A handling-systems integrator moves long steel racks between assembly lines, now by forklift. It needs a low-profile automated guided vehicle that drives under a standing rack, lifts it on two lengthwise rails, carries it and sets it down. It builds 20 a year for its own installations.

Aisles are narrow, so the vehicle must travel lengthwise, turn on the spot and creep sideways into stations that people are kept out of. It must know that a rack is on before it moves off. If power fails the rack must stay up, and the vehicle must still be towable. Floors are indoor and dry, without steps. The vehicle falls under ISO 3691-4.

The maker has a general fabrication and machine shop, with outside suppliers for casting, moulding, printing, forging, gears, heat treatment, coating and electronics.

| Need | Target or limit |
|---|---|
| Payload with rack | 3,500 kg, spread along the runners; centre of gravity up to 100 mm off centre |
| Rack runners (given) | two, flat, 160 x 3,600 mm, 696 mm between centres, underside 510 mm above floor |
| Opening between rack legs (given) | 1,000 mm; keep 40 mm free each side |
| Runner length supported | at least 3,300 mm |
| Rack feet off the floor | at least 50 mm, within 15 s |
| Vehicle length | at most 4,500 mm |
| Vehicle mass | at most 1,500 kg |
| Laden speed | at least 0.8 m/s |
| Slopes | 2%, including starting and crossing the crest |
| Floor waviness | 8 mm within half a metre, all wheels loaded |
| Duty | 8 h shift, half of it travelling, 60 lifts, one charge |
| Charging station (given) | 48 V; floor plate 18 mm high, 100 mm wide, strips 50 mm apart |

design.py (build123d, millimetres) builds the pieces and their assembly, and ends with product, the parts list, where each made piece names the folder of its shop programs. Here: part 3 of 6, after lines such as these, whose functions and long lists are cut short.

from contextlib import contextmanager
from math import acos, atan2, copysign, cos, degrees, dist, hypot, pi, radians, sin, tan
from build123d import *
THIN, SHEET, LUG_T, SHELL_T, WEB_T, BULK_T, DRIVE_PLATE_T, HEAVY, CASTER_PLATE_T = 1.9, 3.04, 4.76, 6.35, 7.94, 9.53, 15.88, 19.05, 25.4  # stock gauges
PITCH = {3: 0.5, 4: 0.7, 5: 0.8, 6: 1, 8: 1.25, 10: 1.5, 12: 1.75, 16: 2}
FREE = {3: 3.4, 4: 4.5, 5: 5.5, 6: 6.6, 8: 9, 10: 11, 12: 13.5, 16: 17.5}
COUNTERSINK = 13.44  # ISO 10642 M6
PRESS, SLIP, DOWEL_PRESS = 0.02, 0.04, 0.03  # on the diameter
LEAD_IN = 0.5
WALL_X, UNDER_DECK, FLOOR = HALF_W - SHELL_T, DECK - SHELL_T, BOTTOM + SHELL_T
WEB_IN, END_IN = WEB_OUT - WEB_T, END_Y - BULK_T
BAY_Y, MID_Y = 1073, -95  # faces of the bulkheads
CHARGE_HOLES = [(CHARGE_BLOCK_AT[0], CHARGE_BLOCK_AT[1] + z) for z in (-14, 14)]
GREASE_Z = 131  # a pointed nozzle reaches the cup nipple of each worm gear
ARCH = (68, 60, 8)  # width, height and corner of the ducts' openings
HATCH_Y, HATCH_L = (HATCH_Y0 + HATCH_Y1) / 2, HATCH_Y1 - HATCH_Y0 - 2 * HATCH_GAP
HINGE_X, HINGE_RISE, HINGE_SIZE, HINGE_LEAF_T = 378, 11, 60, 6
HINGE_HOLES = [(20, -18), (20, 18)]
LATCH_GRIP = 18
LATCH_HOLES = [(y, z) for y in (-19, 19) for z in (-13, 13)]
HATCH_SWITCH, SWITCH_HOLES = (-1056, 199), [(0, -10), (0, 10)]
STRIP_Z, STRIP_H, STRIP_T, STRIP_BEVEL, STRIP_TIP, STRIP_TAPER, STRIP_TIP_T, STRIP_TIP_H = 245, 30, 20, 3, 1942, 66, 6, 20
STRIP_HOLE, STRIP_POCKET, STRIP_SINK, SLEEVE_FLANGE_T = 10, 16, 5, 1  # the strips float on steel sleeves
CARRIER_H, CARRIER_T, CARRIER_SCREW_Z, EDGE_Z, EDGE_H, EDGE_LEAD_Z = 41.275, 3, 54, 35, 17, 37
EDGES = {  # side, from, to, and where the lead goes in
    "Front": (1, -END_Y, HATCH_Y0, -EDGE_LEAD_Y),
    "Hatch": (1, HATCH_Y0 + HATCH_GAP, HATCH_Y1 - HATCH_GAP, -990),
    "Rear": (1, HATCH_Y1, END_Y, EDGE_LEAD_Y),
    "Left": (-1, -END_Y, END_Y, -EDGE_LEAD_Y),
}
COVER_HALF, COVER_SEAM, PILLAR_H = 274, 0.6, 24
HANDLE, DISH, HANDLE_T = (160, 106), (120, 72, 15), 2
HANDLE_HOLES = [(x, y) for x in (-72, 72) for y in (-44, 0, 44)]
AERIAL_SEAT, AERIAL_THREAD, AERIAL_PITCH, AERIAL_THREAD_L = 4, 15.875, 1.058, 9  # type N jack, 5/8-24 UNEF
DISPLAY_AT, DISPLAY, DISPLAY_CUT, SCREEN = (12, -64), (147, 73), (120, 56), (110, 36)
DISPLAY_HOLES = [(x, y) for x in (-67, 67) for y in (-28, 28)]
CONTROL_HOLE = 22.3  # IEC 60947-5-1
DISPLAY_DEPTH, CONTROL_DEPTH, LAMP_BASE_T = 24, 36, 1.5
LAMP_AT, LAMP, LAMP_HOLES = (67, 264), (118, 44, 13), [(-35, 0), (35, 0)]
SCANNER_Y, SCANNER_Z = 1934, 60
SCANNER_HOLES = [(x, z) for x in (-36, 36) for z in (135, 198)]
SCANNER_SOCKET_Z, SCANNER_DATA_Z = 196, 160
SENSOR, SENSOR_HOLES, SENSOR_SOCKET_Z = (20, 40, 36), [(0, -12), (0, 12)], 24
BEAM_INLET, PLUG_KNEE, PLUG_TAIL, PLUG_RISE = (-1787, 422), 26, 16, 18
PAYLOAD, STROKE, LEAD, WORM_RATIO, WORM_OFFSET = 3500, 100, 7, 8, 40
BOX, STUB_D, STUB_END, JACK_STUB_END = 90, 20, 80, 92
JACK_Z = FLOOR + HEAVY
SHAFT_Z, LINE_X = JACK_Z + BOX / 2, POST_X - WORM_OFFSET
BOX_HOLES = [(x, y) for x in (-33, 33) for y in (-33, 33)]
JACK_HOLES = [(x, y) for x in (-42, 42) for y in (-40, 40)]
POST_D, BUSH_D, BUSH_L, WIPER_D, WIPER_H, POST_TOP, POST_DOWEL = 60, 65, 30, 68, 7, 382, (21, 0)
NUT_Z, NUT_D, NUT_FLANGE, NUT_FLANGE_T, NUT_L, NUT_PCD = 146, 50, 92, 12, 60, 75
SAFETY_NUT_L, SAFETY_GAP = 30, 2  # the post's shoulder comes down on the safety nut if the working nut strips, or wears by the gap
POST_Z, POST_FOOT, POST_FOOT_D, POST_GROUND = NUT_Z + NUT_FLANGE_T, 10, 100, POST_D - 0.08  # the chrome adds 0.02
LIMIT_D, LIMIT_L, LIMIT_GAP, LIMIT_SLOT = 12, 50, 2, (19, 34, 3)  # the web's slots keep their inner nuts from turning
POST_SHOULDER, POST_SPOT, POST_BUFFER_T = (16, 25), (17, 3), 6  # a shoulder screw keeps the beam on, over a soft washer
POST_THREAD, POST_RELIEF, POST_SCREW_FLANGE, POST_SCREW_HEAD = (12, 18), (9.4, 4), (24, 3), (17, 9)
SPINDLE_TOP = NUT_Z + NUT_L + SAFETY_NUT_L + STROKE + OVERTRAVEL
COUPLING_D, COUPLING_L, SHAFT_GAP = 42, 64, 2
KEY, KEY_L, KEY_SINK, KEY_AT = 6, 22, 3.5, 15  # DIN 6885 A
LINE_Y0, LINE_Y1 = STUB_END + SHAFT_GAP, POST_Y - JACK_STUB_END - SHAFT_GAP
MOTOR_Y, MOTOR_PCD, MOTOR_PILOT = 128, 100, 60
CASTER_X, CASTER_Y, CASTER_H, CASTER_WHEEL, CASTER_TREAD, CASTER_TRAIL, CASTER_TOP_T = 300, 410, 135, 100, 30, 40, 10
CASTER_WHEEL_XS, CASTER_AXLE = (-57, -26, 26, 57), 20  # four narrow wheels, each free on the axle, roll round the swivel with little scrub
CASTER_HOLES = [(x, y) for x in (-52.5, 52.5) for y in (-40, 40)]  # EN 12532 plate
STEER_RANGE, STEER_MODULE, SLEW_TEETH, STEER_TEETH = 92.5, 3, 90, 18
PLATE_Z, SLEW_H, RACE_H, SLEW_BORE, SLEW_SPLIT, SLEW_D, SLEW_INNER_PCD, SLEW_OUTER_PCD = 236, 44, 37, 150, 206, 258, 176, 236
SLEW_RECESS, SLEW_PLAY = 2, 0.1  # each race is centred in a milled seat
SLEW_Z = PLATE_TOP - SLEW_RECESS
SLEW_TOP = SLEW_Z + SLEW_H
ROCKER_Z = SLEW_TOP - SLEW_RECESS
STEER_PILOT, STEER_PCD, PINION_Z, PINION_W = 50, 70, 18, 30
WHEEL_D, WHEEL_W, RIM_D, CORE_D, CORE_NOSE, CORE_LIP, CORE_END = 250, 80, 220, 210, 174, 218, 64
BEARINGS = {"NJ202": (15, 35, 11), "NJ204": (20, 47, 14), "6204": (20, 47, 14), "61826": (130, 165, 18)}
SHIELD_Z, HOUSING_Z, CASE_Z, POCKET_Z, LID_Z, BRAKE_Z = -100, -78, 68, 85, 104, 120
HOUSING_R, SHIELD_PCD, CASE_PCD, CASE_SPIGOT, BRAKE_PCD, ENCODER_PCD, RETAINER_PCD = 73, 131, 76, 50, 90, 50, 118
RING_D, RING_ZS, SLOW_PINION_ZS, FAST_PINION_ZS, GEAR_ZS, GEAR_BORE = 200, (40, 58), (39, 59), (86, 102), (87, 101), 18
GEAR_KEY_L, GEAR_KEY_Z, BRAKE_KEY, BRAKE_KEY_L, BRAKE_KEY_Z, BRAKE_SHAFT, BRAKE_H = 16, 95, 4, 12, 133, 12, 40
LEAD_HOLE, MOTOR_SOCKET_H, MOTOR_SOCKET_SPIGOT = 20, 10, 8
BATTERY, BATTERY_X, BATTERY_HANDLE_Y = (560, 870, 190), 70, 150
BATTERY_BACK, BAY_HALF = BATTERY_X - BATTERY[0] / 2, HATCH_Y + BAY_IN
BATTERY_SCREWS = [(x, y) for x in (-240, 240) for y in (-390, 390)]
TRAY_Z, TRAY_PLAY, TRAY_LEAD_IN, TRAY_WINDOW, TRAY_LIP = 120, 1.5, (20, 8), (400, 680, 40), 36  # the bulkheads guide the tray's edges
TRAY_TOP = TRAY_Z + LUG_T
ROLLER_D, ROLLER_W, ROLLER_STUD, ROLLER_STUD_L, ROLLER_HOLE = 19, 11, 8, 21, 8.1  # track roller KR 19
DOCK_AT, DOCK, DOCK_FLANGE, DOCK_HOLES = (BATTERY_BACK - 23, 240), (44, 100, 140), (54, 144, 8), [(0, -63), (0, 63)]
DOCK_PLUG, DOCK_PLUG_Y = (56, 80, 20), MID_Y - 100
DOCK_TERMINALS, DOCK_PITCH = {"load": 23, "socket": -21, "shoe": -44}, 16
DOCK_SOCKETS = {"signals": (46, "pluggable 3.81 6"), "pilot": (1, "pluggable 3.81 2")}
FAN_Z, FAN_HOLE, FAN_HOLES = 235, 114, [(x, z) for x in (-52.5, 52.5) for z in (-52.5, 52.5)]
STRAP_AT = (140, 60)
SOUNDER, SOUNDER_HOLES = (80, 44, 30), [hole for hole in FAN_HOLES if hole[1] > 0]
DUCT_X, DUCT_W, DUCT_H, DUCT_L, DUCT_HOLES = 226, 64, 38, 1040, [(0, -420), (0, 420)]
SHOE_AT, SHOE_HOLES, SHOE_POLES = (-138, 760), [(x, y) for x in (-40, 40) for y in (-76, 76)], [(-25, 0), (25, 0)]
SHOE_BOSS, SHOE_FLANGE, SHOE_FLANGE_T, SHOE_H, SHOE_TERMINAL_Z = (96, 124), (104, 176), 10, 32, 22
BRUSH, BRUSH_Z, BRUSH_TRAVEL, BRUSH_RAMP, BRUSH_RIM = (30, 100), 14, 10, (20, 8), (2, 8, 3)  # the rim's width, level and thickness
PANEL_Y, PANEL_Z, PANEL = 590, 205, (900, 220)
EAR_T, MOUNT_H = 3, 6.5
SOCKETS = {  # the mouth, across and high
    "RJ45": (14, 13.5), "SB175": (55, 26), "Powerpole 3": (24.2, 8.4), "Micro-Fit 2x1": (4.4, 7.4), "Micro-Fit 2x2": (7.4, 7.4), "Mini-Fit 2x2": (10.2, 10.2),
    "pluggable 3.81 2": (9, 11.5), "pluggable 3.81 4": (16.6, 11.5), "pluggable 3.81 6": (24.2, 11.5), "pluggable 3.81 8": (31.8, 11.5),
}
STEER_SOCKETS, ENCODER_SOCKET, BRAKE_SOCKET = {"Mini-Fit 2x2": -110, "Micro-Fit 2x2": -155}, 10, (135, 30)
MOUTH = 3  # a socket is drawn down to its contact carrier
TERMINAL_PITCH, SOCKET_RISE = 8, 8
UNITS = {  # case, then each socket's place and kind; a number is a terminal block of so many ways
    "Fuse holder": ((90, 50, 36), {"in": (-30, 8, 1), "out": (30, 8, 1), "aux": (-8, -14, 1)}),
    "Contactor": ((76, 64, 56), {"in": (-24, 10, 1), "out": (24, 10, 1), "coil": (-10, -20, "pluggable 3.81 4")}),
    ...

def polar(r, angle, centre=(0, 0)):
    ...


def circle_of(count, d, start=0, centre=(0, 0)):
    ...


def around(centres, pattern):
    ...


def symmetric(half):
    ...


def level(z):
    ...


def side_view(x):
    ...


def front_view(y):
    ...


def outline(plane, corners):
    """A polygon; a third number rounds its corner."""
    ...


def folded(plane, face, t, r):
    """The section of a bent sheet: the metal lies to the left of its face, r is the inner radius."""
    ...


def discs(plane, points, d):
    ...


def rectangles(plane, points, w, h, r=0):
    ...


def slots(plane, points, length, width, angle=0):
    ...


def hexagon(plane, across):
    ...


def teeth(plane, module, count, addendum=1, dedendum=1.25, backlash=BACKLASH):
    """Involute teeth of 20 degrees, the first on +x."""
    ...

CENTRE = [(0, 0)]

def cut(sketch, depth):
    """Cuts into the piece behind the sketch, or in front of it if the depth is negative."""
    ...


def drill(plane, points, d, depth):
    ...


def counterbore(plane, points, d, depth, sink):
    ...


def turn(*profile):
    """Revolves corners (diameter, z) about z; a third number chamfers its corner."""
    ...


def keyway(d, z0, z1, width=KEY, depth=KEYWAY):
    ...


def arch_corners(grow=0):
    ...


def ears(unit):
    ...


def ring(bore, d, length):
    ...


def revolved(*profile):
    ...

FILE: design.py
def make_strip_sleeve():
    neck = STRIP_T - STRIP_SINK
    return revolved((6.4, 0), (8, 0), (8, neck), (14, neck), (14, neck + SLEEVE_FLANGE_T), (6.4, neck + SLEEVE_FLANGE_T))


def dowel(d, length):
    return revolved((0, 0), (d, 0, 0.6), (d, length, 0.6), (0, length))


def parallel_key(width, length):
    with BuildPart() as piece:
        extrude(slots(Plane.YZ, CENTRE, length, width, 90), width)
    return piece.part


def outer_ring(size):
    """With its balls and seals, which stand back from the faces."""
    bore, d, width = BEARINGS[size]
    race, lip = bore + 0.32 * (d - bore) + 0.1, d - 0.3 * (d - bore)
    return revolved((race, 0.3), (lip, 0.3), (lip, 0), (d, 0), (d, width), (lip, width), (lip, width - 0.3), (race, width - 0.3))


def inner_ring(size):
    bore, d, width = BEARINGS[size]
    return ring(bore, bore + 0.32 * (d - bore), width)


def shaft_seal(shaft, d, width):
    return revolved((shaft + 3, 0), (d, 0), (d, width), (shaft + 3, width), (shaft, width - 3), (shaft, width - 4))


def grommet(hole, wall):
    return revolved((hole - 4, -2), (hole + 4, -2), (hole + 4, 0), (hole, 0), (hole, wall), (hole + 2, wall), (hole, wall + 2), (hole - 4, wall + 2))


def make_arch_grommet():
    with BuildPart() as piece:
        extrude(outline(front_view(0), arch_corners()), -BULK_T)
        for y in (-2, BULK_T):
            extrude(outline(front_view(y), arch_corners(1)), -2)
        cut(rectangles(front_view(-2), [(DUCT_X, FLOOR + ARCH[1] / 2)], ARCH[0] - 3, ARCH[1] - 3, ARCH[2] - 1.5), BULK_T + 4)
    return piece.part


def make_pillar():
    with BuildPart() as piece:
        extrude(hexagon(Plane.XY, 10), PILLAR_H)
        extrude(discs(Plane.XY, CENTRE, 6), -7)
        drill(level(PILLAR_H), CENTRE, 6, 14)
    return piece.part


def nut(d, across, height):
    with BuildPart() as piece:
        extrude(hexagon(Plane.XY, across), height)
        Hole(d / 2)
    return piece.part


def make_gland():
    with BuildPart() as piece:
        turn((0, -8), (12, -8), (12, 5.5), (16.8, 5.5), (16.8, 16), (12, 22), (0, 22))
        extrude(hexagon(Plane.XY, 15), 3.5)
        drill(level(22), CENTRE, 4.4, 30)
    return piece.part


def make_edge_trim():
    with BuildPart() as piece:
        extrude(rectangles(Plane.XZ, [(0, -3.5)], THIN + 2, 9, 1.5), PANEL[0] / 2, both=True)
        cut(rectangles(front_view(-PANEL[0] / 2), [(0, -4)], THIN, 8), PANEL[0])
    return piece.part


def tie_mount(length, holes=()):
    with BuildPart() as piece:
        extrude(rectangles(Plane.XY, CENTRE, length, 20), 2)
        drill(level(2), [(y, x) for x, y in holes], FREE[4], 2)
        extrude(rectangles(Plane.XY, CENTRE, 14, 8), MOUNT_H)
        cut(rectangles(front_view(-4), [(0, 3.25)], 6, 2.5), 8)
    return piece.part


# ---- Bought units of the lift train
def keyed_stub(plane, start, end):
    """A shaft end along the plane's normal, with its key on the plane's +x."""
    extrude(discs(plane.offset(start), CENTRE, STUB_D), end - start)
    extrude(slots(Plane(plane.location * side_view(STUB_D / 2 - KEY_SINK).location), [(0, end - KEY_AT)], KEY_L, KEY, 90), KEY)


def toward(way, origin=(0, 0, 0)):
    """A plane that looks along a level shaft, with its +x up."""
    return Plane(origin, (0, 0, 1), way)


def make_jack_housing():
    worm = [(-WORM_OFFSET, SHAFT_Z)]
    with BuildPart() as piece:
        extrude(rectangles(level(JACK_Z), [(-4, 0)], 120, 110, 10), BOX)
        extrude(discs(Plane.XZ, worm, 44), 58, both=True)
        drill(front_view(-58), worm, STUB_D + 0.1, 116)
        drill(front_view(-30), worm, 25, 60)
        drill(level(SHAFT_Z + 15), CENTRE, 58, 30)
        drill(level(JACK_Z + BOX), CENTRE, 40.1, BOX - 10)
        drill(level(JACK_Z), JACK_HOLES, 12, -22)
        extrude(hexagon(nipple := toward((1, 0, 0), (56, 0, GREASE_Z)), 7), 4)  # cup nipple, DIN 3405
        drill(nipple.offset(4), CENTRE, 4, 2)
    return piece.part


def make_jack_worm():
    with BuildPart() as piece:
        for s in (-1, 1):
            keyed_stub(toward((0, s, 0), (-WORM_OFFSET, 0, SHAFT_Z)), 0, JACK_STUB_END)
        extrude(discs(Plane.XZ, [(-WORM_OFFSET, SHAFT_Z)], 24), 29.95, both=True)
    return piece.part


def make_jack_spindle():
    return revolved((0, JACK_Z + 10), (40, JACK_Z + 10), (40, SHAFT_Z - 14.9), (55, SHAFT_Z - 14.9), (55, SHAFT_Z + 14.9), (40, SHAFT_Z + 14.9),
        (40, SPINDLE_TOP, 2), (0, SPINDLE_TOP))


def make_jack_nut():
    """With the safety nut that is dogged to its top; the pair is drawn as one, with a groove where they meet."""
    joint, top = NUT_Z + NUT_L, NUT_Z + NUT_L + SAFETY_NUT_L
    with BuildPart() as piece:
        turn((40.1, NUT_Z), (NUT_FLANGE, NUT_Z), (NUT_FLANGE, POST_Z), (NUT_D - SLIP, POST_Z), (NUT_D - SLIP, joint - 1), (NUT_D - 4, joint - 1),
             (NUT_D - 4, joint), (NUT_D - 1, joint), (NUT_D - 1, top, 1), (40.1, top))
        drill(level(POST_Z), circle_of(4, NUT_PCD, 45), 6, NUT_FLANGE_T)
    return piece.part


def make_mitre_box():
    with BuildPart() as piece:
        Box(BOX, BOX, BOX)
        chamfer(piece.edges(), 3)
        drill(front_view(-BOX / 2), CENTRE, STUB_D + 0.1, BOX)
        drill(Plane.YZ, CENTRE, STUB_D + 0.1, BOX / 2)
        Box(56, 56, 52, mode=Mode.SUBTRACT)
        drill(level(-BOX / 2), BOX_HOLES, 8, -18)
    return piece.part


def mitre_through_shaft(side):
    """The side of the pinion that its bevel gear lies on sets the way that it turns."""
    with BuildPart() as piece:
        for s in (-1, 1):
            keyed_stub(toward((0, s, 0)), 0, STUB_END)
        with Locations(toward((0, side, 0)).offset(14)):
            Cone(13.5, 23.5, 10, align=(Align.CENTER, Align.CENTER, Align.MIN))
        for y in (-24, 27.9):
            extrude(discs(front_view(y), CENTRE, 30), 3.9)
    return piece.part


def make_mitre_side_shaft():
    with BuildPart() as piece:
        keyed_stub(toward((-1, 0, 0)), 14, STUB_END)
        with Locations(toward((-1, 0, 0)).offset(14)):
            Cone(13.5, 23.5, 10, align=(Align.CENTER, Align.CENTER, Align.MIN))
        for x in (-24, -BOX / 2 - 0.1):
            extrude(discs(side_view(x), CENTRE, 30), -3.9 if x > -BOX / 2 else -2)
    return piece.part


def make_coupling():
    with BuildPart() as piece:
        turn((STUB_D, -COUPLING_L / 2, LEAD_IN), (COUPLING_D, -COUPLING_L / 2, 1), (COUPLING_D, COUPLING_L / 2, 1), (STUB_D, COUPLING_L / 2, LEAD_IN))
        keyway(STUB_D, -COUPLING_L / 2, COUPLING_L / 2)
        drill(level(9), CENTRE, 27, 18)
        for s in (-1, 1):
            cut(rectangles(level(s * COUPLING_L / 2), [(-COUPLING_D / 2, 0)], COUPLING_D - 10, 1.6), s * (COUPLING_L / 2 - 7))
        for z in (-7, 0, 7):  # the slits that let it flex
            cut(rectangles(level(z + 0.5), [(-10 if z else 10, 0)], COUPLING_D, COUPLING_D), 1)
        screws = [(-15, z) for z in (-20, 20)]
        drill(front_view(-COUPLING_D / 2), screws, 10, 15)
        extrude(discs(front_view(-6), screws, 8.5), 5)
        extrude(discs(Plane.XZ, screws, 5), 1, both=True)
    return piece.part


def make_lift_gearmotor():
    with BuildPart() as piece:
        turn((0, 4), (MOTOR_PILOT, 4, LEAD_IN), (MOTOR_PILOT, 0), (115, 0, 1), (115, -95), (0, -95))
        extrude(rectangles(level(-95), CENTRE, 110, 110, 14), -190)
        extrude(discs(level(-285), CENTRE, 90), -35)
        extrude(rectangles(side_view(55), [(0, -250)], 76, 50, 5), 14)
        drill(level(4), CENTRE, STUB_D + 0.1, 44)
        drill(level(-30), CENTRE, 30.2, 10)
        drill(Plane.XY, circle_of(4, MOTOR_PCD, 45), 8, 16)
    return piece.part


def make_lift_motor_shaft():
    with BuildPart() as piece:
        keyed_stub(Plane.XY, -39.9, MOTOR_Y - LINE_Y0)
        extrude(discs(level(-39.9), CENTRE, 30), 9.8)
    return piece.part


# ---- Bought units of the running gear
def make_caster_top():
    with BuildPart() as piece:
        extrude(rectangles(level(CASTER_H), CENTRE, 135, 110, 12), -CASTER_TOP_T)
        turn((0, CASTER_H - CASTER_TOP_T), (104, CASTER_H - CASTER_TOP_T), (104, 118), (30, 118), (30, 113), (44, 113), (44, 108), (0, 108))
        drill(level(CASTER_H), CASTER_HOLES, FREE[10], CASTER_TOP_T)
    return piece.part


def make_caster_fork():
    axle = (CASTER_TRAIL, CASTER_WHEEL / 2)
    with BuildPart() as piece:
        turn((0, 103), (108, 103), (108, 118, 2), (30.1, 118), (30.1, 113.1), (44.2, 113.1), (44.2, 107.8), (0, 107.8))
        extrude(outline(Plane.YZ, [(-46, 103), (axle[0] - 18, axle[1] - 22, 14), (axle[0] + 24, axle[1] - 22, 14), (52, 103)]), 9, both=True)
        extrude(discs(Plane.YZ, [axle], CASTER_AXLE), CASTER_WHEEL_XS[-1] + CASTER_TREAD / 2, both=True)
        for x in CASTER_WHEEL_XS:  # spacers, which bear on the hubs
            for s in (-1, 1):
                extrude(discs(side_view(x + s * (CASTER_TREAD / 2 - 3.9)), [axle], 30), s * 3.9)
    return piece.part


def make_caster_wheel():
    face = CASTER_TREAD / 2
    half = [(CASTER_WHEEL, face, 3), (74, face), (70, face - 4), (CASTER_AXLE + 0.1, face - 4)]
    return revolved(*half, *[(d, -z, *edge) for d, z, *edge in reversed(half)])


def make_slewing_outer_race():
    with BuildPart() as piece:
        extrude(teeth(level(SLEW_TOP - RACE_H), STEER_MODULE, SLEW_TEETH), PINION_W)
        turn((SLEW_SPLIT, SLEW_TOP - RACE_H), (SLEW_D - SLEW_PLAY, SLEW_TOP - RACE_H), (SLEW_D - SLEW_PLAY, SLEW_TOP, LEAD_IN), (SLEW_SPLIT, SLEW_TOP))
        drill(level(SLEW_TOP), CENTRE, SLEW_SPLIT, RACE_H)
        drill(level(ROCKER_Z - 15), CENTRE, SLEW_SPLIT + 10, 10)
        drill(level(SLEW_TOP), circle_of(8, SLEW_OUTER_PCD), 8, 20)
    return piece.part


def make_slewing_inner_race():
    d, top = SLEW_SPLIT - SLEW_PLAY, SLEW_Z + RACE_H
    with BuildPart() as piece:
        turn((SLEW_BORE, SLEW_Z, 1), (d, SLEW_Z, LEAD_IN), (d, ROCKER_Z - 24.95), (d + 10, ROCKER_Z - 24.95), (d + 10, ROCKER_Z - 15.05), (d, ROCKER_Z - 15.05),
            (d, top), (SLEW_BORE, top, 3))
        counterbore(level(top), circle_of(6, SLEW_INNER_PCD), 10, RACE_H, 10.5)
    return piece.part


def make_steering_gearmotor():
    with BuildPart() as piece:
        turn((25.1, 3), (STEER_PILOT - SLIP, 3, LEAD_IN), (STEER_PILOT - SLIP, 0), (80, 0, 1), (80, -88, 2), (0, -88), (0, -30), (34.2, -30), (34.2, -20),
            (25.1, -20))
        extrude(rectangles(level(-88), CENTRE, 60, 60, 8), -108)
        drill(Plane.XY, circle_of(4, STEER_PCD), 6, 14)
        for kind, z in STEER_SOCKETS.items():
            cut(rectangles(front_view(30), [(0, z)], *SOCKETS[kind]), -MOUTH)
    return piece.part


def make_steering_shaft():
    with BuildPart() as piece:
        turn((0, -29.9), (34, -29.9), (34, -20.1), (25, -20.1), (25, PINION_Z), (0, PINION_Z))
        keyed_stub(Plane.XY, PINION_Z, PINION_Z + PINION_W - 0.5)
        drill(level(PINION_Z + PINION_W), CENTRE, 6, 18)
    return piece.part


def make_tyre():
    return revolved((RIM_D, -WHEEL_W / 2), (WHEEL_D, -WHEEL_W / 2, 4), (WHEEL_D, WHEEL_W / 2, 4), (RIM_D, WHEEL_W / 2))


def make_v_ring():
    foot, neck = CORE_END - 4.5, CORE_END - LEAD_IN
    return revolved((RING_D - 10, foot), (RING_D, foot), (RING_D, neck), (RING_D - 7, neck), (RING_D - 4, CASE_Z + 1), (RING_D - 7, CASE_Z + 1),
        (RING_D - 10, neck))


def make_motor_socket():
    w, h = SOCKETS["Powerpole 3"]
    with BuildPart() as piece:
        turn((0, -MOTOR_SOCKET_SPIGOT), (LEAD_HOLE - 0.1, -MOTOR_SOCKET_SPIGOT, LEAD_IN), (LEAD_HOLE - 0.1, 0), (0, 0))
        extrude(rectangles(Plane.XY, CENTRE, w + 5, LEAD_HOLE + 2, 3), MOTOR_SOCKET_H)
        cut(rectangles(level(MOTOR_SOCKET_H), CENTRE, w, h), MOUTH)
    return piece.part


def make_brake():
    with BuildPart() as piece:
        turn((24, 0), (102, 0), (102, BRAKE_H, 2), (0, BRAKE_H), (0, 24), (30, 24), (30, 20.1), (78, 20.1), (78, 5.9), (24, 5.9))
        drill(level(BRAKE_H), circle_of(3, BRAKE_PCD, 60), FREE[5], BRAKE_H)
        cut(rectangles(toward(polar(1, BRAKE_SOCKET[0])).offset(51), [(BRAKE_SOCKET[1], 0)], *SOCKETS["Micro-Fit 2x1"]), MOUTH)
    return piece.part


def make_brake_disc():
    with BuildPart() as piece:
        turn((BRAKE_SHAFT, 6), (76, 6), (76, 20), (BRAKE_SHAFT, 20))
        keyway(BRAKE_SHAFT, 6, 20, BRAKE_KEY, 1.8)
    return piece.part


def make_encoder():
    with BuildPart() as piece:
        turn((0, 0), (58, 0), (58, 3), (40, 3), (40, 18, 2), (0, 18))
        drill(level(3), circle_of(3, ENCODER_PCD, 30), FREE[3], 3)
        cut(rectangles(front_view(20), [(0, ENCODER_SOCKET)], *SOCKETS["Micro-Fit 2x2"]), -MOUTH)
    return piece.part


# ---- Bought fittings
def make_handle():
    w, h, depth = DISH
    with BuildPart() as piece:
        extrude(rectangles(Plane.XY, CENTRE, *HANDLE, 7), HANDLE_T)
        extrude(rectangles(Plane.XY, CENTRE, w, h, 8), -depth)
        cut(rectangles(level(HANDLE_T), CENTRE, w - 3, h - 3, 7), depth + 0.5)
        extrude(folded(level(-9), [(-50, h / 2 - 1), (-50, -27), (50, -27), (50, h / 2 - 1)], 7, 6), 7)  # the bail, folded flat
        drill(level(HANDLE_T), HANDLE_HOLES, FREE[4], HANDLE_T)
    return piece.part


def hinge_leaf(knuckles, pin):
    half = HINGE_SIZE / 2
    with BuildPart() as piece:
        extrude(outline(Plane.XY, [(10, -half), (half, -half, 4), (half, half, 4), (10, half)]), HINGE_LEAF_T)
        for y0, y1 in knuckles:
            extrude(discs(front_view(y1), [(0, HINGE_RISE)], 18), y1 - y0)
            extrude(outline(front_view(y1), [(2, 0), (13, 0), (13, HINGE_LEAF_T), (6, HINGE_RISE + 5), (2, HINGE_RISE)]), y1 - y0)
        extrude(discs(Plane.XZ, [(0, HINGE_RISE)], 8 if pin else 8.1), half, both=True, mode=Mode.ADD if pin else Mode.SUBTRACT)
        with Locations(*[(x, y, HINGE_LEAF_T) for x, y in HINGE_HOLES]):
            CounterSinkHole(FREE[6] / 2, COUNTERSINK / 2, HINGE_LEAF_T, 90)
    return piece.part


def make_fixed_leaf():
    return hinge_leaf([(-HINGE_SIZE / 2, -14), (14, HINGE_SIZE / 2)], True)


def make_moving_leaf():
    return hinge_leaf([(-13.9, 13.9)], False)


def make_latch_body():
    with BuildPart() as piece:
        extrude(rectangles(Plane.XY, CENTRE, 44, 34, 3), -6)
        turn((0, SHEET), (18, SHEET), (18, 0.1 - LATCH_GRIP), (0, 0.1 - LATCH_GRIP))
        drill(level(SHEET), CENTRE, 10.1, 25)
        drill(level(SHEET), CENTRE, 14.2, 5)
        drill(Plane.XY, LATCH_HOLES, 3, 6)
    return piece.part


def make_latch_cam():
    with BuildPart() as piece:
        turn((0, 0), (14, 0), (14, SHEET - 4.9), (10, SHEET - 4.9), (10, -LATCH_GRIP), (0, -LATCH_GRIP))
        extrude(rectangles(Plane.XY, CENTRE, 7, 7), SHEET + 1)
        extrude(slots(level(-LATCH_GRIP), [(-6.5, 0)], 29, 16), -4)
    return piece.part


def switch_block(hole):
    with BuildPart() as piece:
        extrude(rectangles(Plane.XY, CENTRE, 13, 36, 2), 13)
        drill(level(13), SWITCH_HOLES, hole, 13)
    return piece.part


def safety_edge(name):
    _, y0, y1, _ = EDGES[name]
    half = EDGE_H / 2
    with BuildPart() as piece:
        extrude(outline(Plane.XZ, [(0, -half), (18, -half, 7), (18, half, 7), (0, half)]), (y1 - y0) / 2, both=True)
    return piece.part


def make_lamp():
    length, width, height = LAMP
    with BuildPart() as piece:
        extrude(slots(Plane.XY, CENTRE, length, width), height)
        fillet(piece.edges().group_by(Axis.Z)[-1], 2.5)
        counterbore(level(height), LAMP_HOLES, 4, height, 6)
    return piece.part


def make_lamp_base():
    with BuildPart() as piece:
        extrude(slots(Plane.XY, CENTRE, LAMP[0] + 2, LAMP[1] + 2), -LAMP_BASE_T)
        drill(Plane.XY, LAMP_HOLES, FREE[4], LAMP_BASE_T)
        cut(rectangles(Plane.XY, CENTRE, *SOCKETS["Micro-Fit 2x1"]), LAMP_BASE_T)
    return piece.part


def make_display():
    with BuildPart() as piece:
        extrude(rectangles(Plane.XY, CENTRE, *DISPLAY, 3), 7)
        chamfer(piece.edges().group_by(Axis.Z)[-1], 1.5)
        extrude(rectangles(Plane.XY, CENTRE, DISPLAY_CUT[0] - 1, DISPLAY_CUT[1] - 1, 2), -DISPLAY_DEPTH)
        cut(rectangles(level(7), CENTRE, *SCREEN), 2)
        drill(Plane.XY, DISPLAY_HOLES, 3, -6)
        cut(rectangles(level(-DISPLAY_DEPTH), CENTRE, *SOCKETS["Micro-Fit 2x2"]), -MOUTH)
    return piece.part


def make_screen():
    with BuildPart() as piece:
        extrude(rectangles(level(5), CENTRE, *SCREEN), 1.5)
    return piece.part


def control(*head):
    """A 22 mm operator: its head, the threaded neck and the contact block behind."""
    return revolved((0, -CONTROL_DEPTH), (20, -CONTROL_DEPTH, 1), (20, -16), (22, -16), (22, 0), *head)


def make_button_body():
    return control((29.5, 0), (29.5, 12, 1), (23.92, 12), (23.92, 6), (0, 6))


def make_selector_body():
    return control((29.5, 0), (29.5, 11, 1.5), (22, 11), (20, 20), (14.92, 20), (14.92, 16), (0, 16))


def make_stop_button():
    return control((28, 0), (28, 8), (22, 10), (22, 20), (38, 22), (38, 30, 2), (24, 33), (0, 34))


def make_legend_plate():
    with BuildPart() as piece:
        extrude(outline(Plane.XY, symmetric([(14.5, -14.5, 14), (14.5, 34, 2)])), 1)
        drill(level(1), CENTRE, CONTROL_HOLE, 1)
    return piece.part


def make_scanner_body():
    back = SCANNER_Y - END_IN
    with BuildPart() as piece:
        extrude(outline(level(SCANNER_Z + 52), symmetric([(51, -49, 30), (51, back, 3)])), 100)
        cut(rectangles(front_view(-49), [(0, SCANNER_Z + 66), (0, SCANNER_Z + 98)], 18, 16), 1)
        drill(front_view(-49), [(x, SCANNER_Z + 83) for x in (-14, 0, 14)] + [(x, SCANNER_Z + 95) for x in (-14, 14)], 6, 1)
        drill(front_view(back), SCANNER_HOLES, 5, -10)
        drill(front_view(back), [(0, SCANNER_SOCKET_Z), (0, SCANNER_DATA_Z)], 15.5, -MOUTH)
    return piece.part


def make_dome_aerial():
    with BuildPart() as piece:
        turn((0, -12), (12, -12), (12, 0), (94, 0), (94, 4), (70, 9), (64, 52), (0, 52))
        fillet(piece.edges().group_by(Axis.Z)[-1], 13)
    return piece.part


def make_whip_aerial():
    return revolved((0, -12), (12, -12), (12, 0), (23, 0), (23, 13, 1), (8, 13), (8, 92, 1), (0, 92))


def make_aerial_jack():
    top = AERIAL_SEAT + AERIAL_THREAD_L
    with BuildPart() as piece:
        turn((0, -12), (12, -12), (12, 0), (AERIAL_THREAD, 0), (AERIAL_THREAD, top, LEAD_IN), (0, top))
        extrude(hexagon(Plane.XY, 20), AERIAL_SEAT)
    return piece.part


def make_stub_aerial():
    """It unscrews from above, and then the front cover slides off under the lowered beams."""
    with BuildPart() as piece:
        turn((0, 0), (23, 0), (23, 45, 1), (12, 45), (12, 81, 1), (0, 81))
        drill(Plane.XY, CENTRE, AERIAL_THREAD, -AERIAL_THREAD_L - 1)
        drill(front_view(-11.5), [(0, 38)], 4, 1.5)  # the rod's set screw
    return piece.part


def make_sensor():
    with BuildPart() as piece:
        extrude(rectangles(Plane.XY, CENTRE, *SENSOR[:2], 2), SENSOR[2])
        drill(Plane.XY, SENSOR_HOLES, 4, -10)
        drill(front_view(-SENSOR[1] / 2), [(0, SENSOR_SOCKET_Z)], 11.2, MOUTH)
    return piece.part


def make_limit_switch():
    return revolved((0, 0), (LIMIT_D, 0, 0.4), (LIMIT_D, LIMIT_L - 6, 0.4), (8, LIMIT_L - 6), (8, LIMIT_L), (0, LIMIT_L))


def make_sensor_plug():
    with BuildPart() as piece:
        turn((0, -MOUTH), (11.2, -MOUTH), (11.2, 0), (15, 0), (15, 12, 1), (12, 12), (12, 17), (14, 17), (14, PLUG_KNEE + 7, 2), (0, PLUG_KNEE + 7))
        extrude(discs(Plane.YZ, [(0, PLUG_KNEE)], 11), PLUG_TAIL)
    return piece.part


# ---- Bought electrics
def socket(z, x, y, kind):
    """A shrouded socket, a coaxial jack or a terminal block, standing on a case."""
    face, mouth = level(z), level(z + SOCKET_RISE)
    if kind in SOCKETS:
        w, h = SOCKETS[kind]
        extrude(rectangles(face, [(x, y)], w + 3, h + 3), SOCKET_RISE)
        cut(rectangles(mouth, [(x, y)], w, h), MOUTH)
    elif kind == "SMA":
        extrude(discs(face, [(x, y)], 6.3), SOCKET_RISE)
    else:
        extrude(rectangles(face, [(x, y)], kind * TERMINAL_PITCH + 8, 16), SOCKET_RISE)
        drill(mouth, [(x + (k - (kind - 1) / 2) * TERMINAL_PITCH, y) for k in range(kind)], 5.5 if kind > 1 else 11, 1)


def electrical_unit(name):
    (w, h, depth), sockets = UNITS[name]
    with BuildPart() as piece:
        extrude(rectangles(Plane.XY, CENTRE, w, h, 3), depth)
        extrude(rectangles(Plane.XY, CENTRE, w - 20, h + 24, 3), EAR_T)
        drill(level(EAR_T), ears(name), FREE[4], EAR_T)
        if name in ("Servo drive", "Computer", "Converter"):
            cut(rectangles(level(depth), [(k * 8, 8) for k in range(-3, 4)], 4, 32), 8)  # cooling fins
        for place in sockets.values():
            socket(depth, *place)
    return piece.part


def make_battery():
    w, length, h = BATTERY
    with BuildPart() as piece:
        extrude(rectangles(Plane.YZ, [(0, h / 2)], length, h, 5), w / 2, both=True)
        extrude(discs(side_view(w / 2), [(0, h / 2)], 60), 12)  # the isolator, behind the hatch
        extrude(rectangles(side_view(w / 2), [(0, h / 2)], 12, 50, 3), 32)
        for y in (-BATTERY_HANDLE_Y, BATTERY_HANDLE_Y):
            extrude(folded(level(h / 2), [(w / 2, y - 60), (w / 2 + 50, y - 60), (w / 2 + 50, y + 60), (w / 2, y + 60)], 10, 8), 12)
        drill(Plane.XY, BATTERY_SCREWS, 8, -18)
        extrude(rectangles(side_view(-w / 2), [(DOCK_PLUG_Y - HATCH_Y, DOCK_AT[1] - TRAY_TOP)], *DOCK_PLUG[:2], 6), -DOCK_PLUG[2])
        chamfer(piece.edges().group_by(Axis.X)[0], 3)
    return piece.part


def make_battery_dock():
    """The battery's plug runs into it as the tray goes home. Its terminals lie in the electronics bay."""
    (w, h, length), flange = DOCK, DOCK_FLANGE[2]
    with BuildPart() as piece:
        extrude(rectangles(Plane.XY, CENTRE, *DOCK_FLANGE[:2], 5), flange)
        extrude(rectangles(Plane.XY, CENTRE, w, h, 5), -length)
        floor = DOCK_AT[0] - BATTERY_BACK + DOCK_PLUG[2]
        cut(rectangles(side_view(floor), [(0, DOCK_PLUG_Y - MID_Y)], DOCK_PLUG[1] + 2 * TRAY_PLAY, DOCK_PLUG[0] + 2 * TRAY_PLAY, 6), w)
        drill(level(flange), DOCK_HOLES, FREE[6], flange)
        extrude(rectangles(level(flange), [(0, y) for y in DOCK_TERMINALS.values()], 2 * DOCK_PITCH + 2, 18), SOCKET_RISE)
        drill(level(flange + SOCKET_RISE), symmetric([(DOCK_PITCH / 2, y) for y in DOCK_TERMINALS.values()]), 11, 1)
        for place in DOCK_SOCKETS.values():
            socket(flange, 0, *place)
    return piece.part


def make_charge_socket():
    w, h = SOCKETS["SB175"]
    with BuildPart() as piece:
        extrude(rectangles(Plane.XZ, [(378, 160)], 76, w + 4, 3), h + 4)
        cut(rectangles(side_view(416), [(-h / 2 - 2, 160)], h, w), 22)
        drill(front_view(-h - 4), CHARGE_HOLES, FREE[5], h + 4)
    return piece.part


def make_charge_shoe():
    (w, length), (rim, rim_z, rim_t) = BRUSH, BRUSH_RIM
    with BuildPart() as piece:
        extrude(rectangles(Plane.XY, CENTRE, *SHOE_FLANGE, 8), SHOE_FLANGE_T)
        extrude(rectangles(level(-SHELL_T), CENTRE, *SHOE_BOSS, 8), SHELL_T + SHOE_H)
        cut(rectangles(level(rim_z), SHOE_POLES, w + 0.2, length + 0.2), rim_z + SHELL_T)
        cut(rectangles(level(rim_z), SHOE_POLES, w + 2 * rim + 0.2, length + 2 * rim + 0.2), -rim_t - BRUSH_TRAVEL)
        drill(front_view(-SHOE_BOSS[1] / 2), around(SHOE_POLES, [(0, SHOE_TERMINAL_Z)]), 11, 1)
        drill(Plane.XY, SHOE_HOLES, FREE[6], -SHOE_FLANGE_T)
    return piece.part


def make_charge_contact():
    """A brush, which the shoe's own springs press down."""
    (w, length), (run, rise), (rim, rim_z, rim_t), sole = BRUSH, BRUSH_RAMP, BRUSH_RIM, BRUSH_Z - FLOOR
    with BuildPart() as piece:
        extrude(outline(Plane.YZ, symmetric([(length / 2 - run, sole), (length / 2, sole + rise), (length / 2, rim_z)])), w / 2, both=True)
        extrude(rectangles(level(rim_z), CENTRE, w + 2 * rim, length + 2 * rim), rim_t)
    return piece.part


def make_fan():
    with BuildPart() as piece:
        extrude(rectangles(Plane.XY, CENTRE, 120, 120, 6), 25)
        drill(level(25), CENTRE, FAN_HOLE, 25)
        extrude(discs(level(2), CENTRE, 44), 21)
        with Locations(*[Rot(0, 0, k * 360 / 7) * Pos(39, 0, 12.5) * Rot(35, 0, 0) for k in range(7)]):
            Box(38, 26, 1.5)
        for z in (0, 23):  # finger guards
            extrude(rectangles(level(z), [(k * 9, 0) for k in range(-5, 6)], 2, 118), 2)
        drill(level(25), FAN_HOLES, FREE[4], 25)
    return piece.part


def make_sounder():
    (w, h, depth), middle = SOUNDER, [(0, SOUNDER_HOLES[0][1])]
    with BuildPart() as piece:
        extrude(rectangles(Plane.XY, middle, w, h, 5), depth)
        extrude(slots(Plane.XY, middle, w + 42, 18), EAR_T)
        cut(slots(level(depth), around(middle, [(0, y) for y in (-10, 0, 10)]), 44, 4), 3)
        drill(level(EAR_T), SOUNDER_HOLES, FREE[4], EAR_T)
    return piece.part


def make_strap():
    with BuildPart() as piece:
        extrude(outline(Plane.XY, symmetric([(12, -STRAP_AT[1], 3), (12, 12, 3)])), 3)
        drill(level(3), CENTRE, FREE[6], 3)
    return piece.part


# ---- Bill of materials
S235, S355, C45, ALLOY = "mild steel S235", "structural steel S355", "steel C45", "alloy steel 42CrMo4"
GALVANISED, STAINLESS, ALUMINIUM, EXTRUDED, ACETAL = "galvanised steel DX51D", "stainless steel 304", "aluminium 6061-T6", "aluminium 6063-T6", "acetal (POM)"
ORANGE, GREY, DARK, YELLOW = "#ff5f1f paint", "#666d6e paint", "#2e3033 paint", "#e3cf12 plastic"
ZINC, BLACKENED, ANODISED, BLACK, EDGE_RUBBER, TREAD = "zinc steel", "blackened steel", "aluminium", "#0c0c0c plastic", "#3c3c3c rubber", "#9a5a36 plastic"
JACK = "screw jack: worm gearbox 8:1 with lead screw Tr40x7, bronze nut and dogged safety nut, 25 kN"
MITRE, REVERSED_MITRE = "mitre gearbox 1:1, size 90, rotation A", "mitre gearbox 1:1, size 90, rotation B (output reversed)"
LIFT_MOTOR = "servo gearmotor 48 V 1.5 kW, planetary 5:1, with brake and multi-turn absolute encoder"

STEERING_MOTOR = "servo gearmotor 48 V 400 W, planetary 60:1, with two-channel multi-turn safety encoder, PL d"
WHEEL_MOTOR = "frameless servo motor 115 x 64, 48 V 1.5 kW 3000 rpm"
SLEWING_RING = "sealed slewing ring bearing 150 x 276, outer teeth module 3"
CASTER = "low-scrub swivel castor, four separate wheels 100 x 30, trail 40, 1500 kg"
BRAKE = "spring-applied brake 8 N m, 24 V"
HINGE = "butt hinge 60 x 60"
LATCH_NAME = "quarter-turn latch with square insert, detent and adjustable cam"
LAMP_NAME = "amber LED marker lamp 24 V 1 W"
DISPLAY_NAME = "backlit text display 4 x 20, CAN, 24 V"
OPERATOR, SELECTOR = "22 mm operator with contact or lamp block, 24 V", "22 mm selector switch with contact block, 24 V"
SCANNER = "safety laser scanner 270 degrees, with range data for navigation over Ethernet, 24 V 6 W"
ROLLER = "stud track roller KR 19, sealed needle bearing, 4 kN"
PLUNGER = "spring index plunger 8, M16 x 1.5, with knob"
SHOE = "charging collector, two sprung brushes with 10 of travel, brass inserts, 60 V 50 A"


def made(folder, material, finish, **more):
    return {"folder": folder, "material": material, "finish": finish, **more}


def bought(name, finish=None, material=None, grams=None, threads=None, **more):
    facts = {"bought": name, "finish": finish, "material": material, "grams": grams, "threads": threads, **more}
    return {key: value for key, value in facts.items() if value}


def xyz(vector):
    return [round(v, 4) + 0 for v in vector]


def female(d, points, z0, z1, pitch=None, plane=Plane.XY):
    return [{"male": False, "d": d, "pitch": pitch or PITCH[d], "from": xyz(plane.from_local_coords((x, y, z0))),
        "to": xyz(plane.from_local_coords((x, y, z1)))} for x, y in points]


def male(d, pitch, z0, z1):
    return [{"male": True, "d": d, "pitch": pitch, "from": [0, 0, z0], "to": [0, 0, z1]}]


NECK = male(22, 1, 0, -16)
PIECES = {
    "Right front shell": made("right_front_shell", S235, ORANGE),
    "Right rear shell": made("right_rear_shell", S235, ORANGE),
    "Left front shell": made("left_front_shell", S235, ORANGE),
    "Left rear shell": made("left_rear_shell", S235, ORANGE),
    "Floor": made("floor", S235, ORANGE),
    "Deck plate": made("deck_plate", S235, ORANGE),
    "Bulkhead": made("bulkhead", S235, ORANGE),
    "Middle bulkhead": made("middle_bulkhead", S235, ORANGE),
    "End plate": made("end_plate", S235, ORANGE),
    "Bay web": made("bay_web", S235, ORANGE),
    "Middle web": made("middle_web", S235, ORANGE),
    "Battery web": made("battery_web", S235, ORANGE),
    "Gusset": made("gusset", S235, ORANGE),
    "Socket block": made("socket_block", S235, ORANGE),
    "Charge box": made("charge_box", S235, ORANGE),
    "Pivot seat": made("pivot_seat", S235, ORANGE),
    "Tow block": made("tow_block", S235, ORANGE),
    "Stop bar": made("stop_bar", S355, ORANGE),
    "Battery rail": made("battery_rail", S235, ORANGE),
    "Plunger rail": made("plunger_rail", S235, ORANGE),
    "Battery tray": made("battery_tray", S235, ZINC),
    "Guard plate": made("guard_plate", S235, GREY),
    "Hatch": made("hatch", S235, ORANGE),
    "Stay lug": made("stay_lug", S235, ORANGE),
    "Hatch stay": made("hatch_stay", S235, ZINC),
    "End strip": made("end_strip", ACETAL, BLACK),
    "Hatch strip": made("hatch_strip", ACETAL, BLACK),
    "Middle strip": made("middle_strip", ACETAL, BLACK),
    "Front carrier": made("front_carrier", EXTRUDED, ANODISED),
    "Hatch carrier": made("hatch_carrier", EXTRUDED, ANODISED),
    "Rear carrier": made("rear_carrier", EXTRUDED, ANODISED),
    "Front cover": made("front_cover", S235, ORANGE),
    "Rear cover": made("rear_cover", S235, ORANGE),
    "Middle cover": made("middle_cover", S235, ORANGE),
    "Cover bracket": made("cover_bracket", S235, ZINC),
    "Nose wrap": made("nose_wrap", S235, ORANGE),
    "Nose hood": made("nose_hood", S235, ORANGE),
    "Nose floor": made("nose_floor", S235, ORANGE),
    "Nose lug": made("nose_lug", S235, ORANGE),
    "Control panel": made("control_panel", S235, ORANGE),
    "Rear panel": made("rear_panel", S235, ORANGE),
    "Scanner plate": made("scanner_plate", GALVANISED, ZINC),
    "Aerial bracket": made("aerial_bracket", GALVANISED, ZINC),
    "Right beam": made("right_beam", S355, GREY),
    "Left beam": made("left_beam", S355, GREY),
    "Beam socket": made("beam_socket", S355, GREY),
    "Beam cap": made("beam_cap", "PA12", "#353535 plastic"),
    "Switch rod": made("switch_rod", S235, GREY),
    "Right flap": made("right_flap", STAINLESS, "stainless steel"),
    "Left flap": made("left_flap", STAINLESS, "stainless steel"),
    "Flap bush": made("flap_bush", "phosphor bronze", "bronze"),
    "Flap pin": made("flap_pin", "stainless steel 303", "stainless steel"),
    "Flap spring": made("flap_spring", STAINLESS, "stainless steel"),
    "Sensor cradle": made("sensor_cradle", STAINLESS, "stainless steel"),
    "Limit bracket": made("limit_bracket", GALVANISED, ZINC),
    "Collar": made("collar", C45, ZINC),
    "Post": made("post", C45, "chrome", threads=female(POST_THREAD[0], CENTRE, 0, -POST_THREAD[1] - 4, plane=level(POST_TOP - POST_SPOT[1]))),
    "Post screw": made("post_screw", C45, BLACKENED, threads=male(POST_THREAD[0], PITCH[POST_THREAD[0]], -POST_RELIEF[1], -POST_THREAD[1])),
    "Jack seat": made("jack_seat", S355, ZINC),
    "Mitre pad": made("mitre_pad", S235, ZINC),
    "Motor bracket": made("motor_bracket", S235, ZINC),
    "Line tube": made("line_tube", S235, DARK),
    "Line stub": made("line_stub", S355, DARK),
    "Cross shaft": made("cross_shaft", C45, BLACKENED),
    "Rocker plate": made("rocker_plate", S355, DARK),
    "Rocker cheek": made("rocker_cheek", S355, DARK),
    "Caster plate": made("caster_plate", S355, DARK),
    "Stub axle": made("stub_axle", S355, DARK),
    "Pivot block": made("pivot_block", S355, BLACKENED),
    "Drive plate": made("drive_plate", S355, BLACKENED),
    "Steering pinion": made("steering_pinion", ALLOY, "steel"),
    "Motor housing": made("motor_housing", C45, BLACKENED),
    "Bearing spacer": made("bearing_spacer", S355, BLACKENED),
    "Bearing retainer": made("bearing_retainer", S235, BLACKENED),
    "Wheel core": made("wheel_core", "ductile iron", BLACKENED),
    "Wheel rim": made("wheel_rim", S355, BLACKENED),
    "Ring gear": made("ring_gear", ALLOY, "steel"),
    "Rotor shaft": made("rotor_shaft", ALLOY, "steel"),
    "Magnet holder": made("magnet_holder", "brass C360", "brass"),
    "Countershaft": made("countershaft", ALLOY, "steel"),
    "Counter gear": made("counter_gear", ALLOY, "steel"),
    "Gearcase": made("gearcase", ALUMINIUM, "aluminium"),
    "Gear lid": made("gear_lid", ALUMINIUM, "aluminium"),
    "End shield": made("end_shield", ALUMINIUM, "aluminium"),
    "Leg spacer": made("leg_spacer", S355, BLACKENED),
    "Power plate": made("power_plate", GALVANISED, ZINC),
    "Control plate": made("control_plate", GALVANISED, ZINC),
    "Cable duct": made("cable_duct", GALVANISED, ZINC),
    "IO board": made("io_board", "FR4", "green"),
    "Jack housing": bought(JACK, "#2b4a7a paint", "cast iron", 9800, female(12, JACK_HOLES, JACK_Z, JACK_Z + 22)),
    "Jack worm": bought(JACK, "steel", "steel", 520),
    "Jack spindle": bought(JACK, "steel", "steel", 3150),
    "Jack nut": bought(JACK, "bronze", "bronze", 1010, female(6, circle_of(4, NUT_PCD, 45), POST_Z, NUT_Z)),
    "Mitre box": bought(MITRE, "#2b4a7a paint", "cast iron", 3800, female(8, BOX_HOLES, -BOX / 2, 18 - BOX / 2)),
    "Mitre through shaft": bought(MITRE, "steel", "steel", 520),
    "Mitre side shaft": bought(MITRE, "steel", "steel", 260),
    "Reversed mitre box": bought(REVERSED_MITRE, "#2b4a7a paint", "cast iron", 3800, female(8, BOX_HOLES, -BOX / 2, 18 - BOX / 2)),
    "Reversed mitre through shaft": bought(REVERSED_MITRE, "steel", "steel", 520),
    "Reversed mitre side shaft": bought(REVERSED_MITRE, "steel", "steel", 260),
    "Coupling": bought("slit coupling 20/20 with clamp hubs and keyway, 42 x 64, 35 N m", BLACKENED, "steel", 460),
    "Lift gearmotor": bought(LIFT_MOTOR, "black paint", "aluminium", 13000, female(8, circle_of(4, MOTOR_PCD, 45), 0, -16)),
    "Lift motor shaft": bought(LIFT_MOTOR, "steel", "steel", 260),
    "Post bush": bought("wrapped bronze bush 60x65x30, PTFE-lined, runs dry", "bronze", "bronze", 125),
    "Wiper": bought("rod wiper 60x68x7", "black rubber", "TPU", 8),
    "Key 6x22": bought("parallel key DIN 6885 A 6x6x22", "steel", "steel", 6),
    "Key 6x16": bought("parallel key DIN 6885 A 6x6x16", "steel", "steel", 4),
    "Key 4x12": bought("parallel key DIN 6885 A 4x4x12", "steel", "steel", 1.4),
    "Pivot bush": bought("flanged bronze bush 40x44x35, graphite-plugged, self-lubricating", "bronze", "bronze", 90),
    "Caster top": bought(CASTER, ZINC, "steel", 1700),
    "Caster fork": bought(CASTER, ZINC, "steel", 2250),
    "Caster wheel": bought(CASTER, TREAD, "polyurethane on steel", 1100),
    "Slewing outer race": bought(SLEWING_RING, "steel", "steel", 6200, female(8, circle_of(8, SLEW_OUTER_PCD), SLEW_TOP, SLEW_TOP - 20)),
    "Slewing inner race": bought(SLEWING_RING, "steel", "steel", 4400),
    "Steering gearmotor": bought(STEERING_MOTOR, "black paint", "aluminium", 3900, female(6, circle_of(4, STEER_PCD), 0, -14)),
    "Steering shaft": bought(STEERING_MOTOR, "steel", "steel", 290, female(6, CENTRE, PINION_Z + PINION_W - 0.5, PINION_Z + PINION_W - 18)),
    "Shaft washer": bought("shaft end washer 6.4x25x2", ZINC, "steel", 7),
    "Tyre": bought("cast polyurethane tyre 250 x 80, 93 Shore A, 1500 kg", TREAD, "polyurethane", 1060),
    "Stator": bought(WHEEL_MOTOR, "copper", "steel", 2300),
    "Rotor": bought(WHEEL_MOTOR, "steel", "steel", 1200),
    "Brake": bought(BRAKE, BLACKENED, "steel", 1500),
    "Brake disc": bought(BRAKE, "steel", "steel", 220),
    "Encoder": bought("two-channel magnetic safety encoder, PL d, 17 bit, safe protocol on RS-485, 5 V", BLACK, "PBT", 45),
    "Encoder magnet": bought("MAGNET 6x3"),
    "Inner ring 61826": bought("thin-section ball bearing 61826, 130x165x18", "steel", "steel", 330),
    "Outer ring 61826": bought("thin-section ball bearing 61826, 130x165x18", "steel", "steel", 600),
    "Inner ring 6204": bought("BEARING 6204"),
    "Outer ring 6204": bought("BEARING 6204"),
    "Inner ring NJ204": bought("cylindrical roller bearing NJ204, 20x47x14", "steel", "steel", 30),
    "Outer ring NJ204": bought("cylindrical roller bearing NJ204, 20x47x14", "steel", "steel", 80),
    "Inner ring NJ202": bought("cylindrical roller bearing NJ202, 15x35x11", "steel", "steel", 14),
    "Outer ring NJ202": bought("cylindrical roller bearing NJ202, 15x35x11", "steel", "steel", 35),
    "Grease nipple": bought("grease nipple DIN 71412 A M6", ZINC, "steel", 3, male(6, 1, 0, -5.5)),
    "Wheel seal": bought("shaft seal 140x165x12", "black rubber", "rubber NBR", 120),
    "Motor seal": bought("shaft seal 20x30x7", "black rubber", "rubber NBR", 5),
    "Brake seal": bought("shaft seal 12x22x7", "black rubber", "rubber NBR", 3),
    "V ring": bought("axial face seal 190x200", "black rubber", "rubber NBR", 20),
    "Dowel 6x20": bought("ISO2338 6x20"),
    "Dowel 8x20": bought("ISO2338 8x20"),
    "Ring dowel": bought("ISO2338 6x12"),
    "Stop pin": bought("hardened dowel pin ISO 8734 12x45", "steel", "hardened steel 100Cr6", 40),
    "Tie post": bought("ISO2338 8x40"),
    "Pin washer": bought("wide washer ISO 7093 4.3x12x1", "stainless steel", "stainless steel", 0.8),
    "Pivot washer": bought("wide washer ISO 7094 6.6x22x2", "stainless steel", "stainless steel", 5),
    "Pillar": bought("hexagon pillar M6 x 24, male and female", ZINC, "steel", 14, female(6, CENTRE, PILLAR_H, PILLAR_H - 14) + male(6, 1, 0, -7)),
    "Standoff": bought("STANDOFF M3x12"),
    "Lock nut M8": bought("ISO7040 M8"),
    "Lock nut M10": bought("ISO7040 M10"),
    "Clinch nut M4": bought("CLINCH M4"),
    "Clinch nut M6": bought("CLINCH M6"),
    "Post washer": bought("polyurethane washer 16.5x28x6, 90 Shore A", "black rubber", "TPU", 3),
    "Tow screw": bought("ISO4026 M16x70", BLACKENED),
    "Tow nut": bought("ISO4035 M16"),
    "Seat washer": bought("thick washer DIN 7349 10.5x25x4", ZINC, "steel", 13),
    "Seat shim": bought("laminated shim washer 10.5x25x2, peels in steps of 0.05", "stainless steel", "stainless steel", 6),
    "Low screw M10x30": bought("low-head cap screw DIN 7984 M10x30", BLACKENED, "steel 10.9", 24, male(10, 1.5, 0, -30)),
    "Low screw M10x80": bought("low-head cap screw DIN 7984 M10x80", BLACKENED, "steel 10.9", 54, male(10, 1.5, -52, -80)),
    "Roller stud": bought(ROLLER, "steel", "steel", 18, male(8, 1.25, -BULK_T, -ROLLER_STUD_L)),
    "Roller": bought(ROLLER, "steel", "hardened steel 100Cr6", 13),
    "Plunger body": bought(PLUNGER, BLACKENED, "steel", 48, male(16, 1.5, 0, -15)),
    "Plunger pin": bought(PLUNGER, BLACKENED, "steel", 30),
    "Strip sleeve": bought("flanged steel sleeve for M6, 8 x 15", BLACKENED, "steel", 3),
    "Stay pivot": bought("shoulder screw ISO 7379 8 x 6, M6", BLACKENED, "steel 12.9", 10, male(6, 1, 0, -11)),
    "Stay pin": bought("shoulder screw ISO 7379 8 x 20, M6", BLACKENED, "steel 12.9", 15, male(6, 1, 0, -11)),
    "Thin nut": bought("ISO4035 M12x1"),
    "Cable bush": bought("cable grip bush 12 for a cable of 4.3", "black rubber", "rubber EPDM", 1.4),
    "Gland": bought("GLAND M12"),
    "Beam grommet": bought("rubber grommet for a 14 hole in 6.4", "black rubber", "rubber EPDM", 1),
    "Bulkhead grommet": bought("rubber grommet for a 30 hole in 9.5", "black rubber", "rubber EPDM", 3),
    "Arch grommet": bought("grommet strip for 9.5 plate, 250 long", "black rubber", "rubber EPDM", 7),
    "Motor socket": bought("sealed panel socket, three Powerpole contacts, 45 A", BLACK, "PC", 14),
    "Web grommet": bought("rubber grommet for a 30 hole in 8", "black rubber", "rubber EPDM", 3),
    "Handle": bought("recessed drop handle 160 x 106", "#d9d9d9 paint", "steel", 340),
    "Fixed leaf": bought(HINGE, "black paint", "zinc", 110),
    "Moving leaf": bought(HINGE, "black paint", "zinc", 90),
    "Latch body": bought(LATCH_NAME, "chrome", "zinc", 70, female(3, LATCH_HOLES, 0, -6)),
    "Latch cam": bought(LATCH_NAME, "chrome", "steel", 30),
    "Hatch switch": bought("coded magnetic door switch 24 V", BLACK, "PBT", 15),
    "Hatch magnet": bought("coded actuator of a door switch", BLACK, "PBT", 15, female(4, SWITCH_HOLES, 0, 13)),
    "Front edge": bought("self-adhesive safety edge 17 x 18, 8k2, 818 long", EDGE_RUBBER, "rubber EPDM", 200),
    "Hatch edge": bought("self-adhesive safety edge 17 x 18, 8k2, 966 long", EDGE_RUBBER, "rubber EPDM", 240),
    "Rear edge": bought("self-adhesive safety edge 17 x 18, 8k2, 1986 long", EDGE_RUBBER, "rubber EPDM", 490),
    "Left edge": bought("self-adhesive safety edge 17 x 18, 8k2, 3772 long", EDGE_RUBBER, "rubber EPDM", 930),
    "Lamp": bought(LAMP_NAME, "#f29a12 plastic", "PC", 55),
    "Lamp base": bought(LAMP_NAME, BLACK, "ABS", 10),
    "Display": bought(DISPLAY_NAME, "#e2e2e2 plastic", "ABS", 210, female(3, DISPLAY_HOLES, 0, 6)),
    "Screen": bought(DISPLAY_NAME, "#08e616 plastic", "PC", 8),
    "Button body": bought(OPERATOR, "#c4c6c8 plastic", "PA6", 35, NECK),
    "Selector body": bought(SELECTOR, "#94979b plastic", "PA6", 45, NECK),
    "Blue cap": bought(OPERATOR, "#1c3c8c plastic", "PC", 3),
    "Green lens": bought(OPERATOR, "#a5c08a plastic", "PC", 3),
    "Black cap": bought(OPERATOR, BLACK, "PC", 2),
    "Key barrel": bought(SELECTOR, "chrome", "zinc", 6),
    "Selector knob": bought(SELECTOR, BLACK, "PA6", 2),
    "Stop button": bought("emergency stop 22 mm, 2 NC contacts, 24 V", "#d92330 plastic", "PA6", 60, NECK),
    "Stop collar": bought("emergency stop collar 60", "#f0dc0a plastic", "PC", 3),
    "Legend plate": bought("legend plate 29 x 48", "#55585a plastic", "PA6", 2),
    "Ring nut": bought("ring nut M22 x 1", BLACK, "PA6", 2, female(22, CENTRE, 0, 7, 1)),
    "Scanner body": bought(SCANNER, YELLOW, "aluminium", 950, female(5, SCANNER_HOLES, 0, 10, plane=front_view(SCANNER_Y - END_IN))),
    "Scanner window": bought(SCANNER, "#060606 plastic", "PC", 170),
    "Scanner cap": bought(SCANNER, YELLOW, "PC", 80),
    "Dome aerial": bought("wireless LAN dome aerial, M12 stud", "#0a0a0a plastic", "ASA", 140, male(12, 1, 0, -12)),
    "Aerial jack": bought("type N bulkhead jack, M12 stud", "nickel", "brass", 30,
        male(12, 1, 0, -12) + male(AERIAL_THREAD, AERIAL_PITCH, AERIAL_SEAT, AERIAL_SEAT + AERIAL_THREAD_L)),
    "Stub aerial": bought("stub aerial of the hand control, type N", "#b4b4b6 plastic", "ASA", 45, female(AERIAL_THREAD, CENTRE, 0, AERIAL_THREAD_L + 1, AERIAL_PITCH)),
    "Whip aerial": bought("whip aerial 2.4 GHz, M12 stud", "#b4b4b6 plastic", "ASA", 45, male(12, 1, 0, -12)),
    "Sensor": bought("inductive block sensor, 8 mm, PNP, 24 V, M8 socket", "#1e46b4 plastic", "PBT", 55, female(4, SENSOR_HOLES, 0, 10)),
    "Load sensor": bought("inductive block sensor, flush, 8 mm on all metals, PNP, 24 V, M12 socket", "#1e46b4 plastic", "PBT", 55,
        female(4, SENSOR_HOLES, 0, 10)),
    "Limit switch": bought("inductive switch M12 x 50, flush, 4 mm, normally closed, PNP, 24 V, M8 socket", "nickel", "brass", 25,
        male(LIMIT_D, 1, 0, LIMIT_L - 6)),
    "Sensor plug": bought("angled M12 plug, 4 pins", "nickel", "brass", 22),
    "Battery": bought("lithium iron phosphate battery 48 V 200 Ah, with protection circuit on CAN, thermistors, main fuse, isolator, output enabled by the key, "
        "two switched charge inputs fused 40 A, and drawer plug", "#25282b paint", "steel", 150000, female(8, BATTERY_SCREWS, 0, 18)),
    "Battery dock": bought("drawer connector with floating insert, six contacts 150 A and eight for signals", BLACK, "PBT", 900),
    "Fuse holder": bought("fuse holder with fuses 70 A and 10 A, 80 V", BLACK, "PBT", 190),
    "Contactor": bought("main contactor 48 V 150 A with precharge and mirror contact, coil 24 V", BLACK, "PBT", 640),
    "Converter": bought("DC converter 48 V to 24 V, 200 W", "aluminium", "aluminium", 600),
    "Fuse block": bought("distribution block with five fused ways and a minus bar, 60 V 100 A", "#55585a plastic", "PBT", 520),
    "Servo drive": bought("servo drive 48 V, 40 A, 80 A peak, CANopen, two-channel safe torque off, 24 V logic supply, encoder looped through", "#30343a paint",
        "aluminium", 900),
    "Computer": bought("vehicle computer with gyro and laser contour navigation, 24 V 20 W", "aluminium", "aluminium", 1200),
    "Safety controller": bought("modular safety controller 24 V 12 W, with speed and position monitors for four axes and three two-pole brake outputs of 2 A",
        "#e3cf12 plastic", "PC", 1200),
    "Wireless client": bought("wireless LAN client and hand control receiver, 24 V 5 W", "#2b4a7a paint", "aluminium", 320),
    "Charge socket": bought("charging socket SB175 with two pilot contacts, 48 V", BLACK, "PC", 190),
    "Charge shoe": bought(SHOE, BLACK, "PA6", 450),
    "Charge contact": bought(SHOE, "copper", "copper", 730),
    "Fan": bought("fan 120 x 25 with guards, 24 V 4 W", BLACK, "PBT", 160),
    "Sounder": bought("warning sounder 24 V 1 W, 90 dB", BLACK, "ABS", 90),
    "Strap": bought("antistatic strap", "black rubber", "rubber", 8),
    "Edge trim": bought("clip-on edge trim for 2 mm sheet, 900 long", "black rubber", "rubber EPDM", 22),
    "Tie mount": bought("adhesive cable tie mount 20 x 20", BLACK, "PA6", 1.3),
    "Tie saddle": bought("screw-down cable tie mount 36 x 20", "aluminium", "aluminium", 5),
}

# ---- Where each copy goes, in the order of assembly
PLACES, BODIES, JOINS, ORDER = {}, {"frame": []}, [], [[]]
JOINTS, STOPS, LOOPS, COUPLES, DRIVES, SPRINGS, WHEELS, TOOLS = [], [], [], [], [], [], [], []
NAMED, TIES = {}, {}  # copies that other assemblies and the wiring refer to
UP, DOWN, RIGHT, LEFT, BACK, FRONT = (0, 0, 1), (0, 0, -1), (1, 0, 0), (-1, 0, 0), (0, 1, 0), (0, -1, 0)
HERE, FLIP, ABOUT = Location(), Rot(180, 0, 0), Rot(0, 0, 180)
ENDS, SIGNS, SIDES = {"front": ABOUT, "rear": HERE}, {"front": -1, "rear": 1}, {"right": 1, "left": -1}
CAP, BUTTON, SUNK = ("Cap screw", "ISO4762"), ("Button screw", "ISO7380"), ("Countersunk screw", "ISO10642")


def point(at, *local):
    return xyz((at * Pos(*local)).position)


def heading(at, way):
    return xyz((at * Pos(*way)).position - at.position)


def on(plane, points, at=HERE, flip=False):
    return [at * plane.location * Pos(x, y) * (FLIP if flip else HERE) for x, y in points]


def place(piece, body, at):
    PLACES.setdefault(piece, []).append(at)
    BODIES.setdefault(body, []).append(copy := f"{piece}-{len(PLACES[piece])}")
    return copy


def approach(at, way, travel):
    """way is a direction or a list of moves, from the place outward."""
    return {"path": [heading(at, move) for move in way]} if isinstance(way, list) else {"from": heading(at, way), "travel": travel}


def fit(piece, body, at=HERE, way=UP, travel=400, **joins):
    """Puts one copy; joins name the copies that it is welded, pressed or glued to."""
    copy = place(piece, body, at)
    ORDER[-1].append({"put": [copy], **approach(at, way, travel)})
    JOINS.extend([copy, other, kind] for kind, others in joins.items() for other in ([others] if isinstance(others, str) else others))
    return copy


def fit_all(piece, body, places, way=UP, travel=30):
    """Puts copies that come in the same way."""
    names = [place(piece, body, at) for at in places]
    ORDER[-1].append({"put": names, **approach(places[0], way, travel)})
    return names


def fit_unit(parts, at, way=UP, travel=400, **more):
    """Puts the parts of one bought unit: piece, body, and its place in the unit."""
    names = [place(piece, body, at * (own[0] if own else HERE)) for piece, body, *own in parts]
    ORDER[-1].append({"put": names, **approach(at, way, travel), **more})
    return names
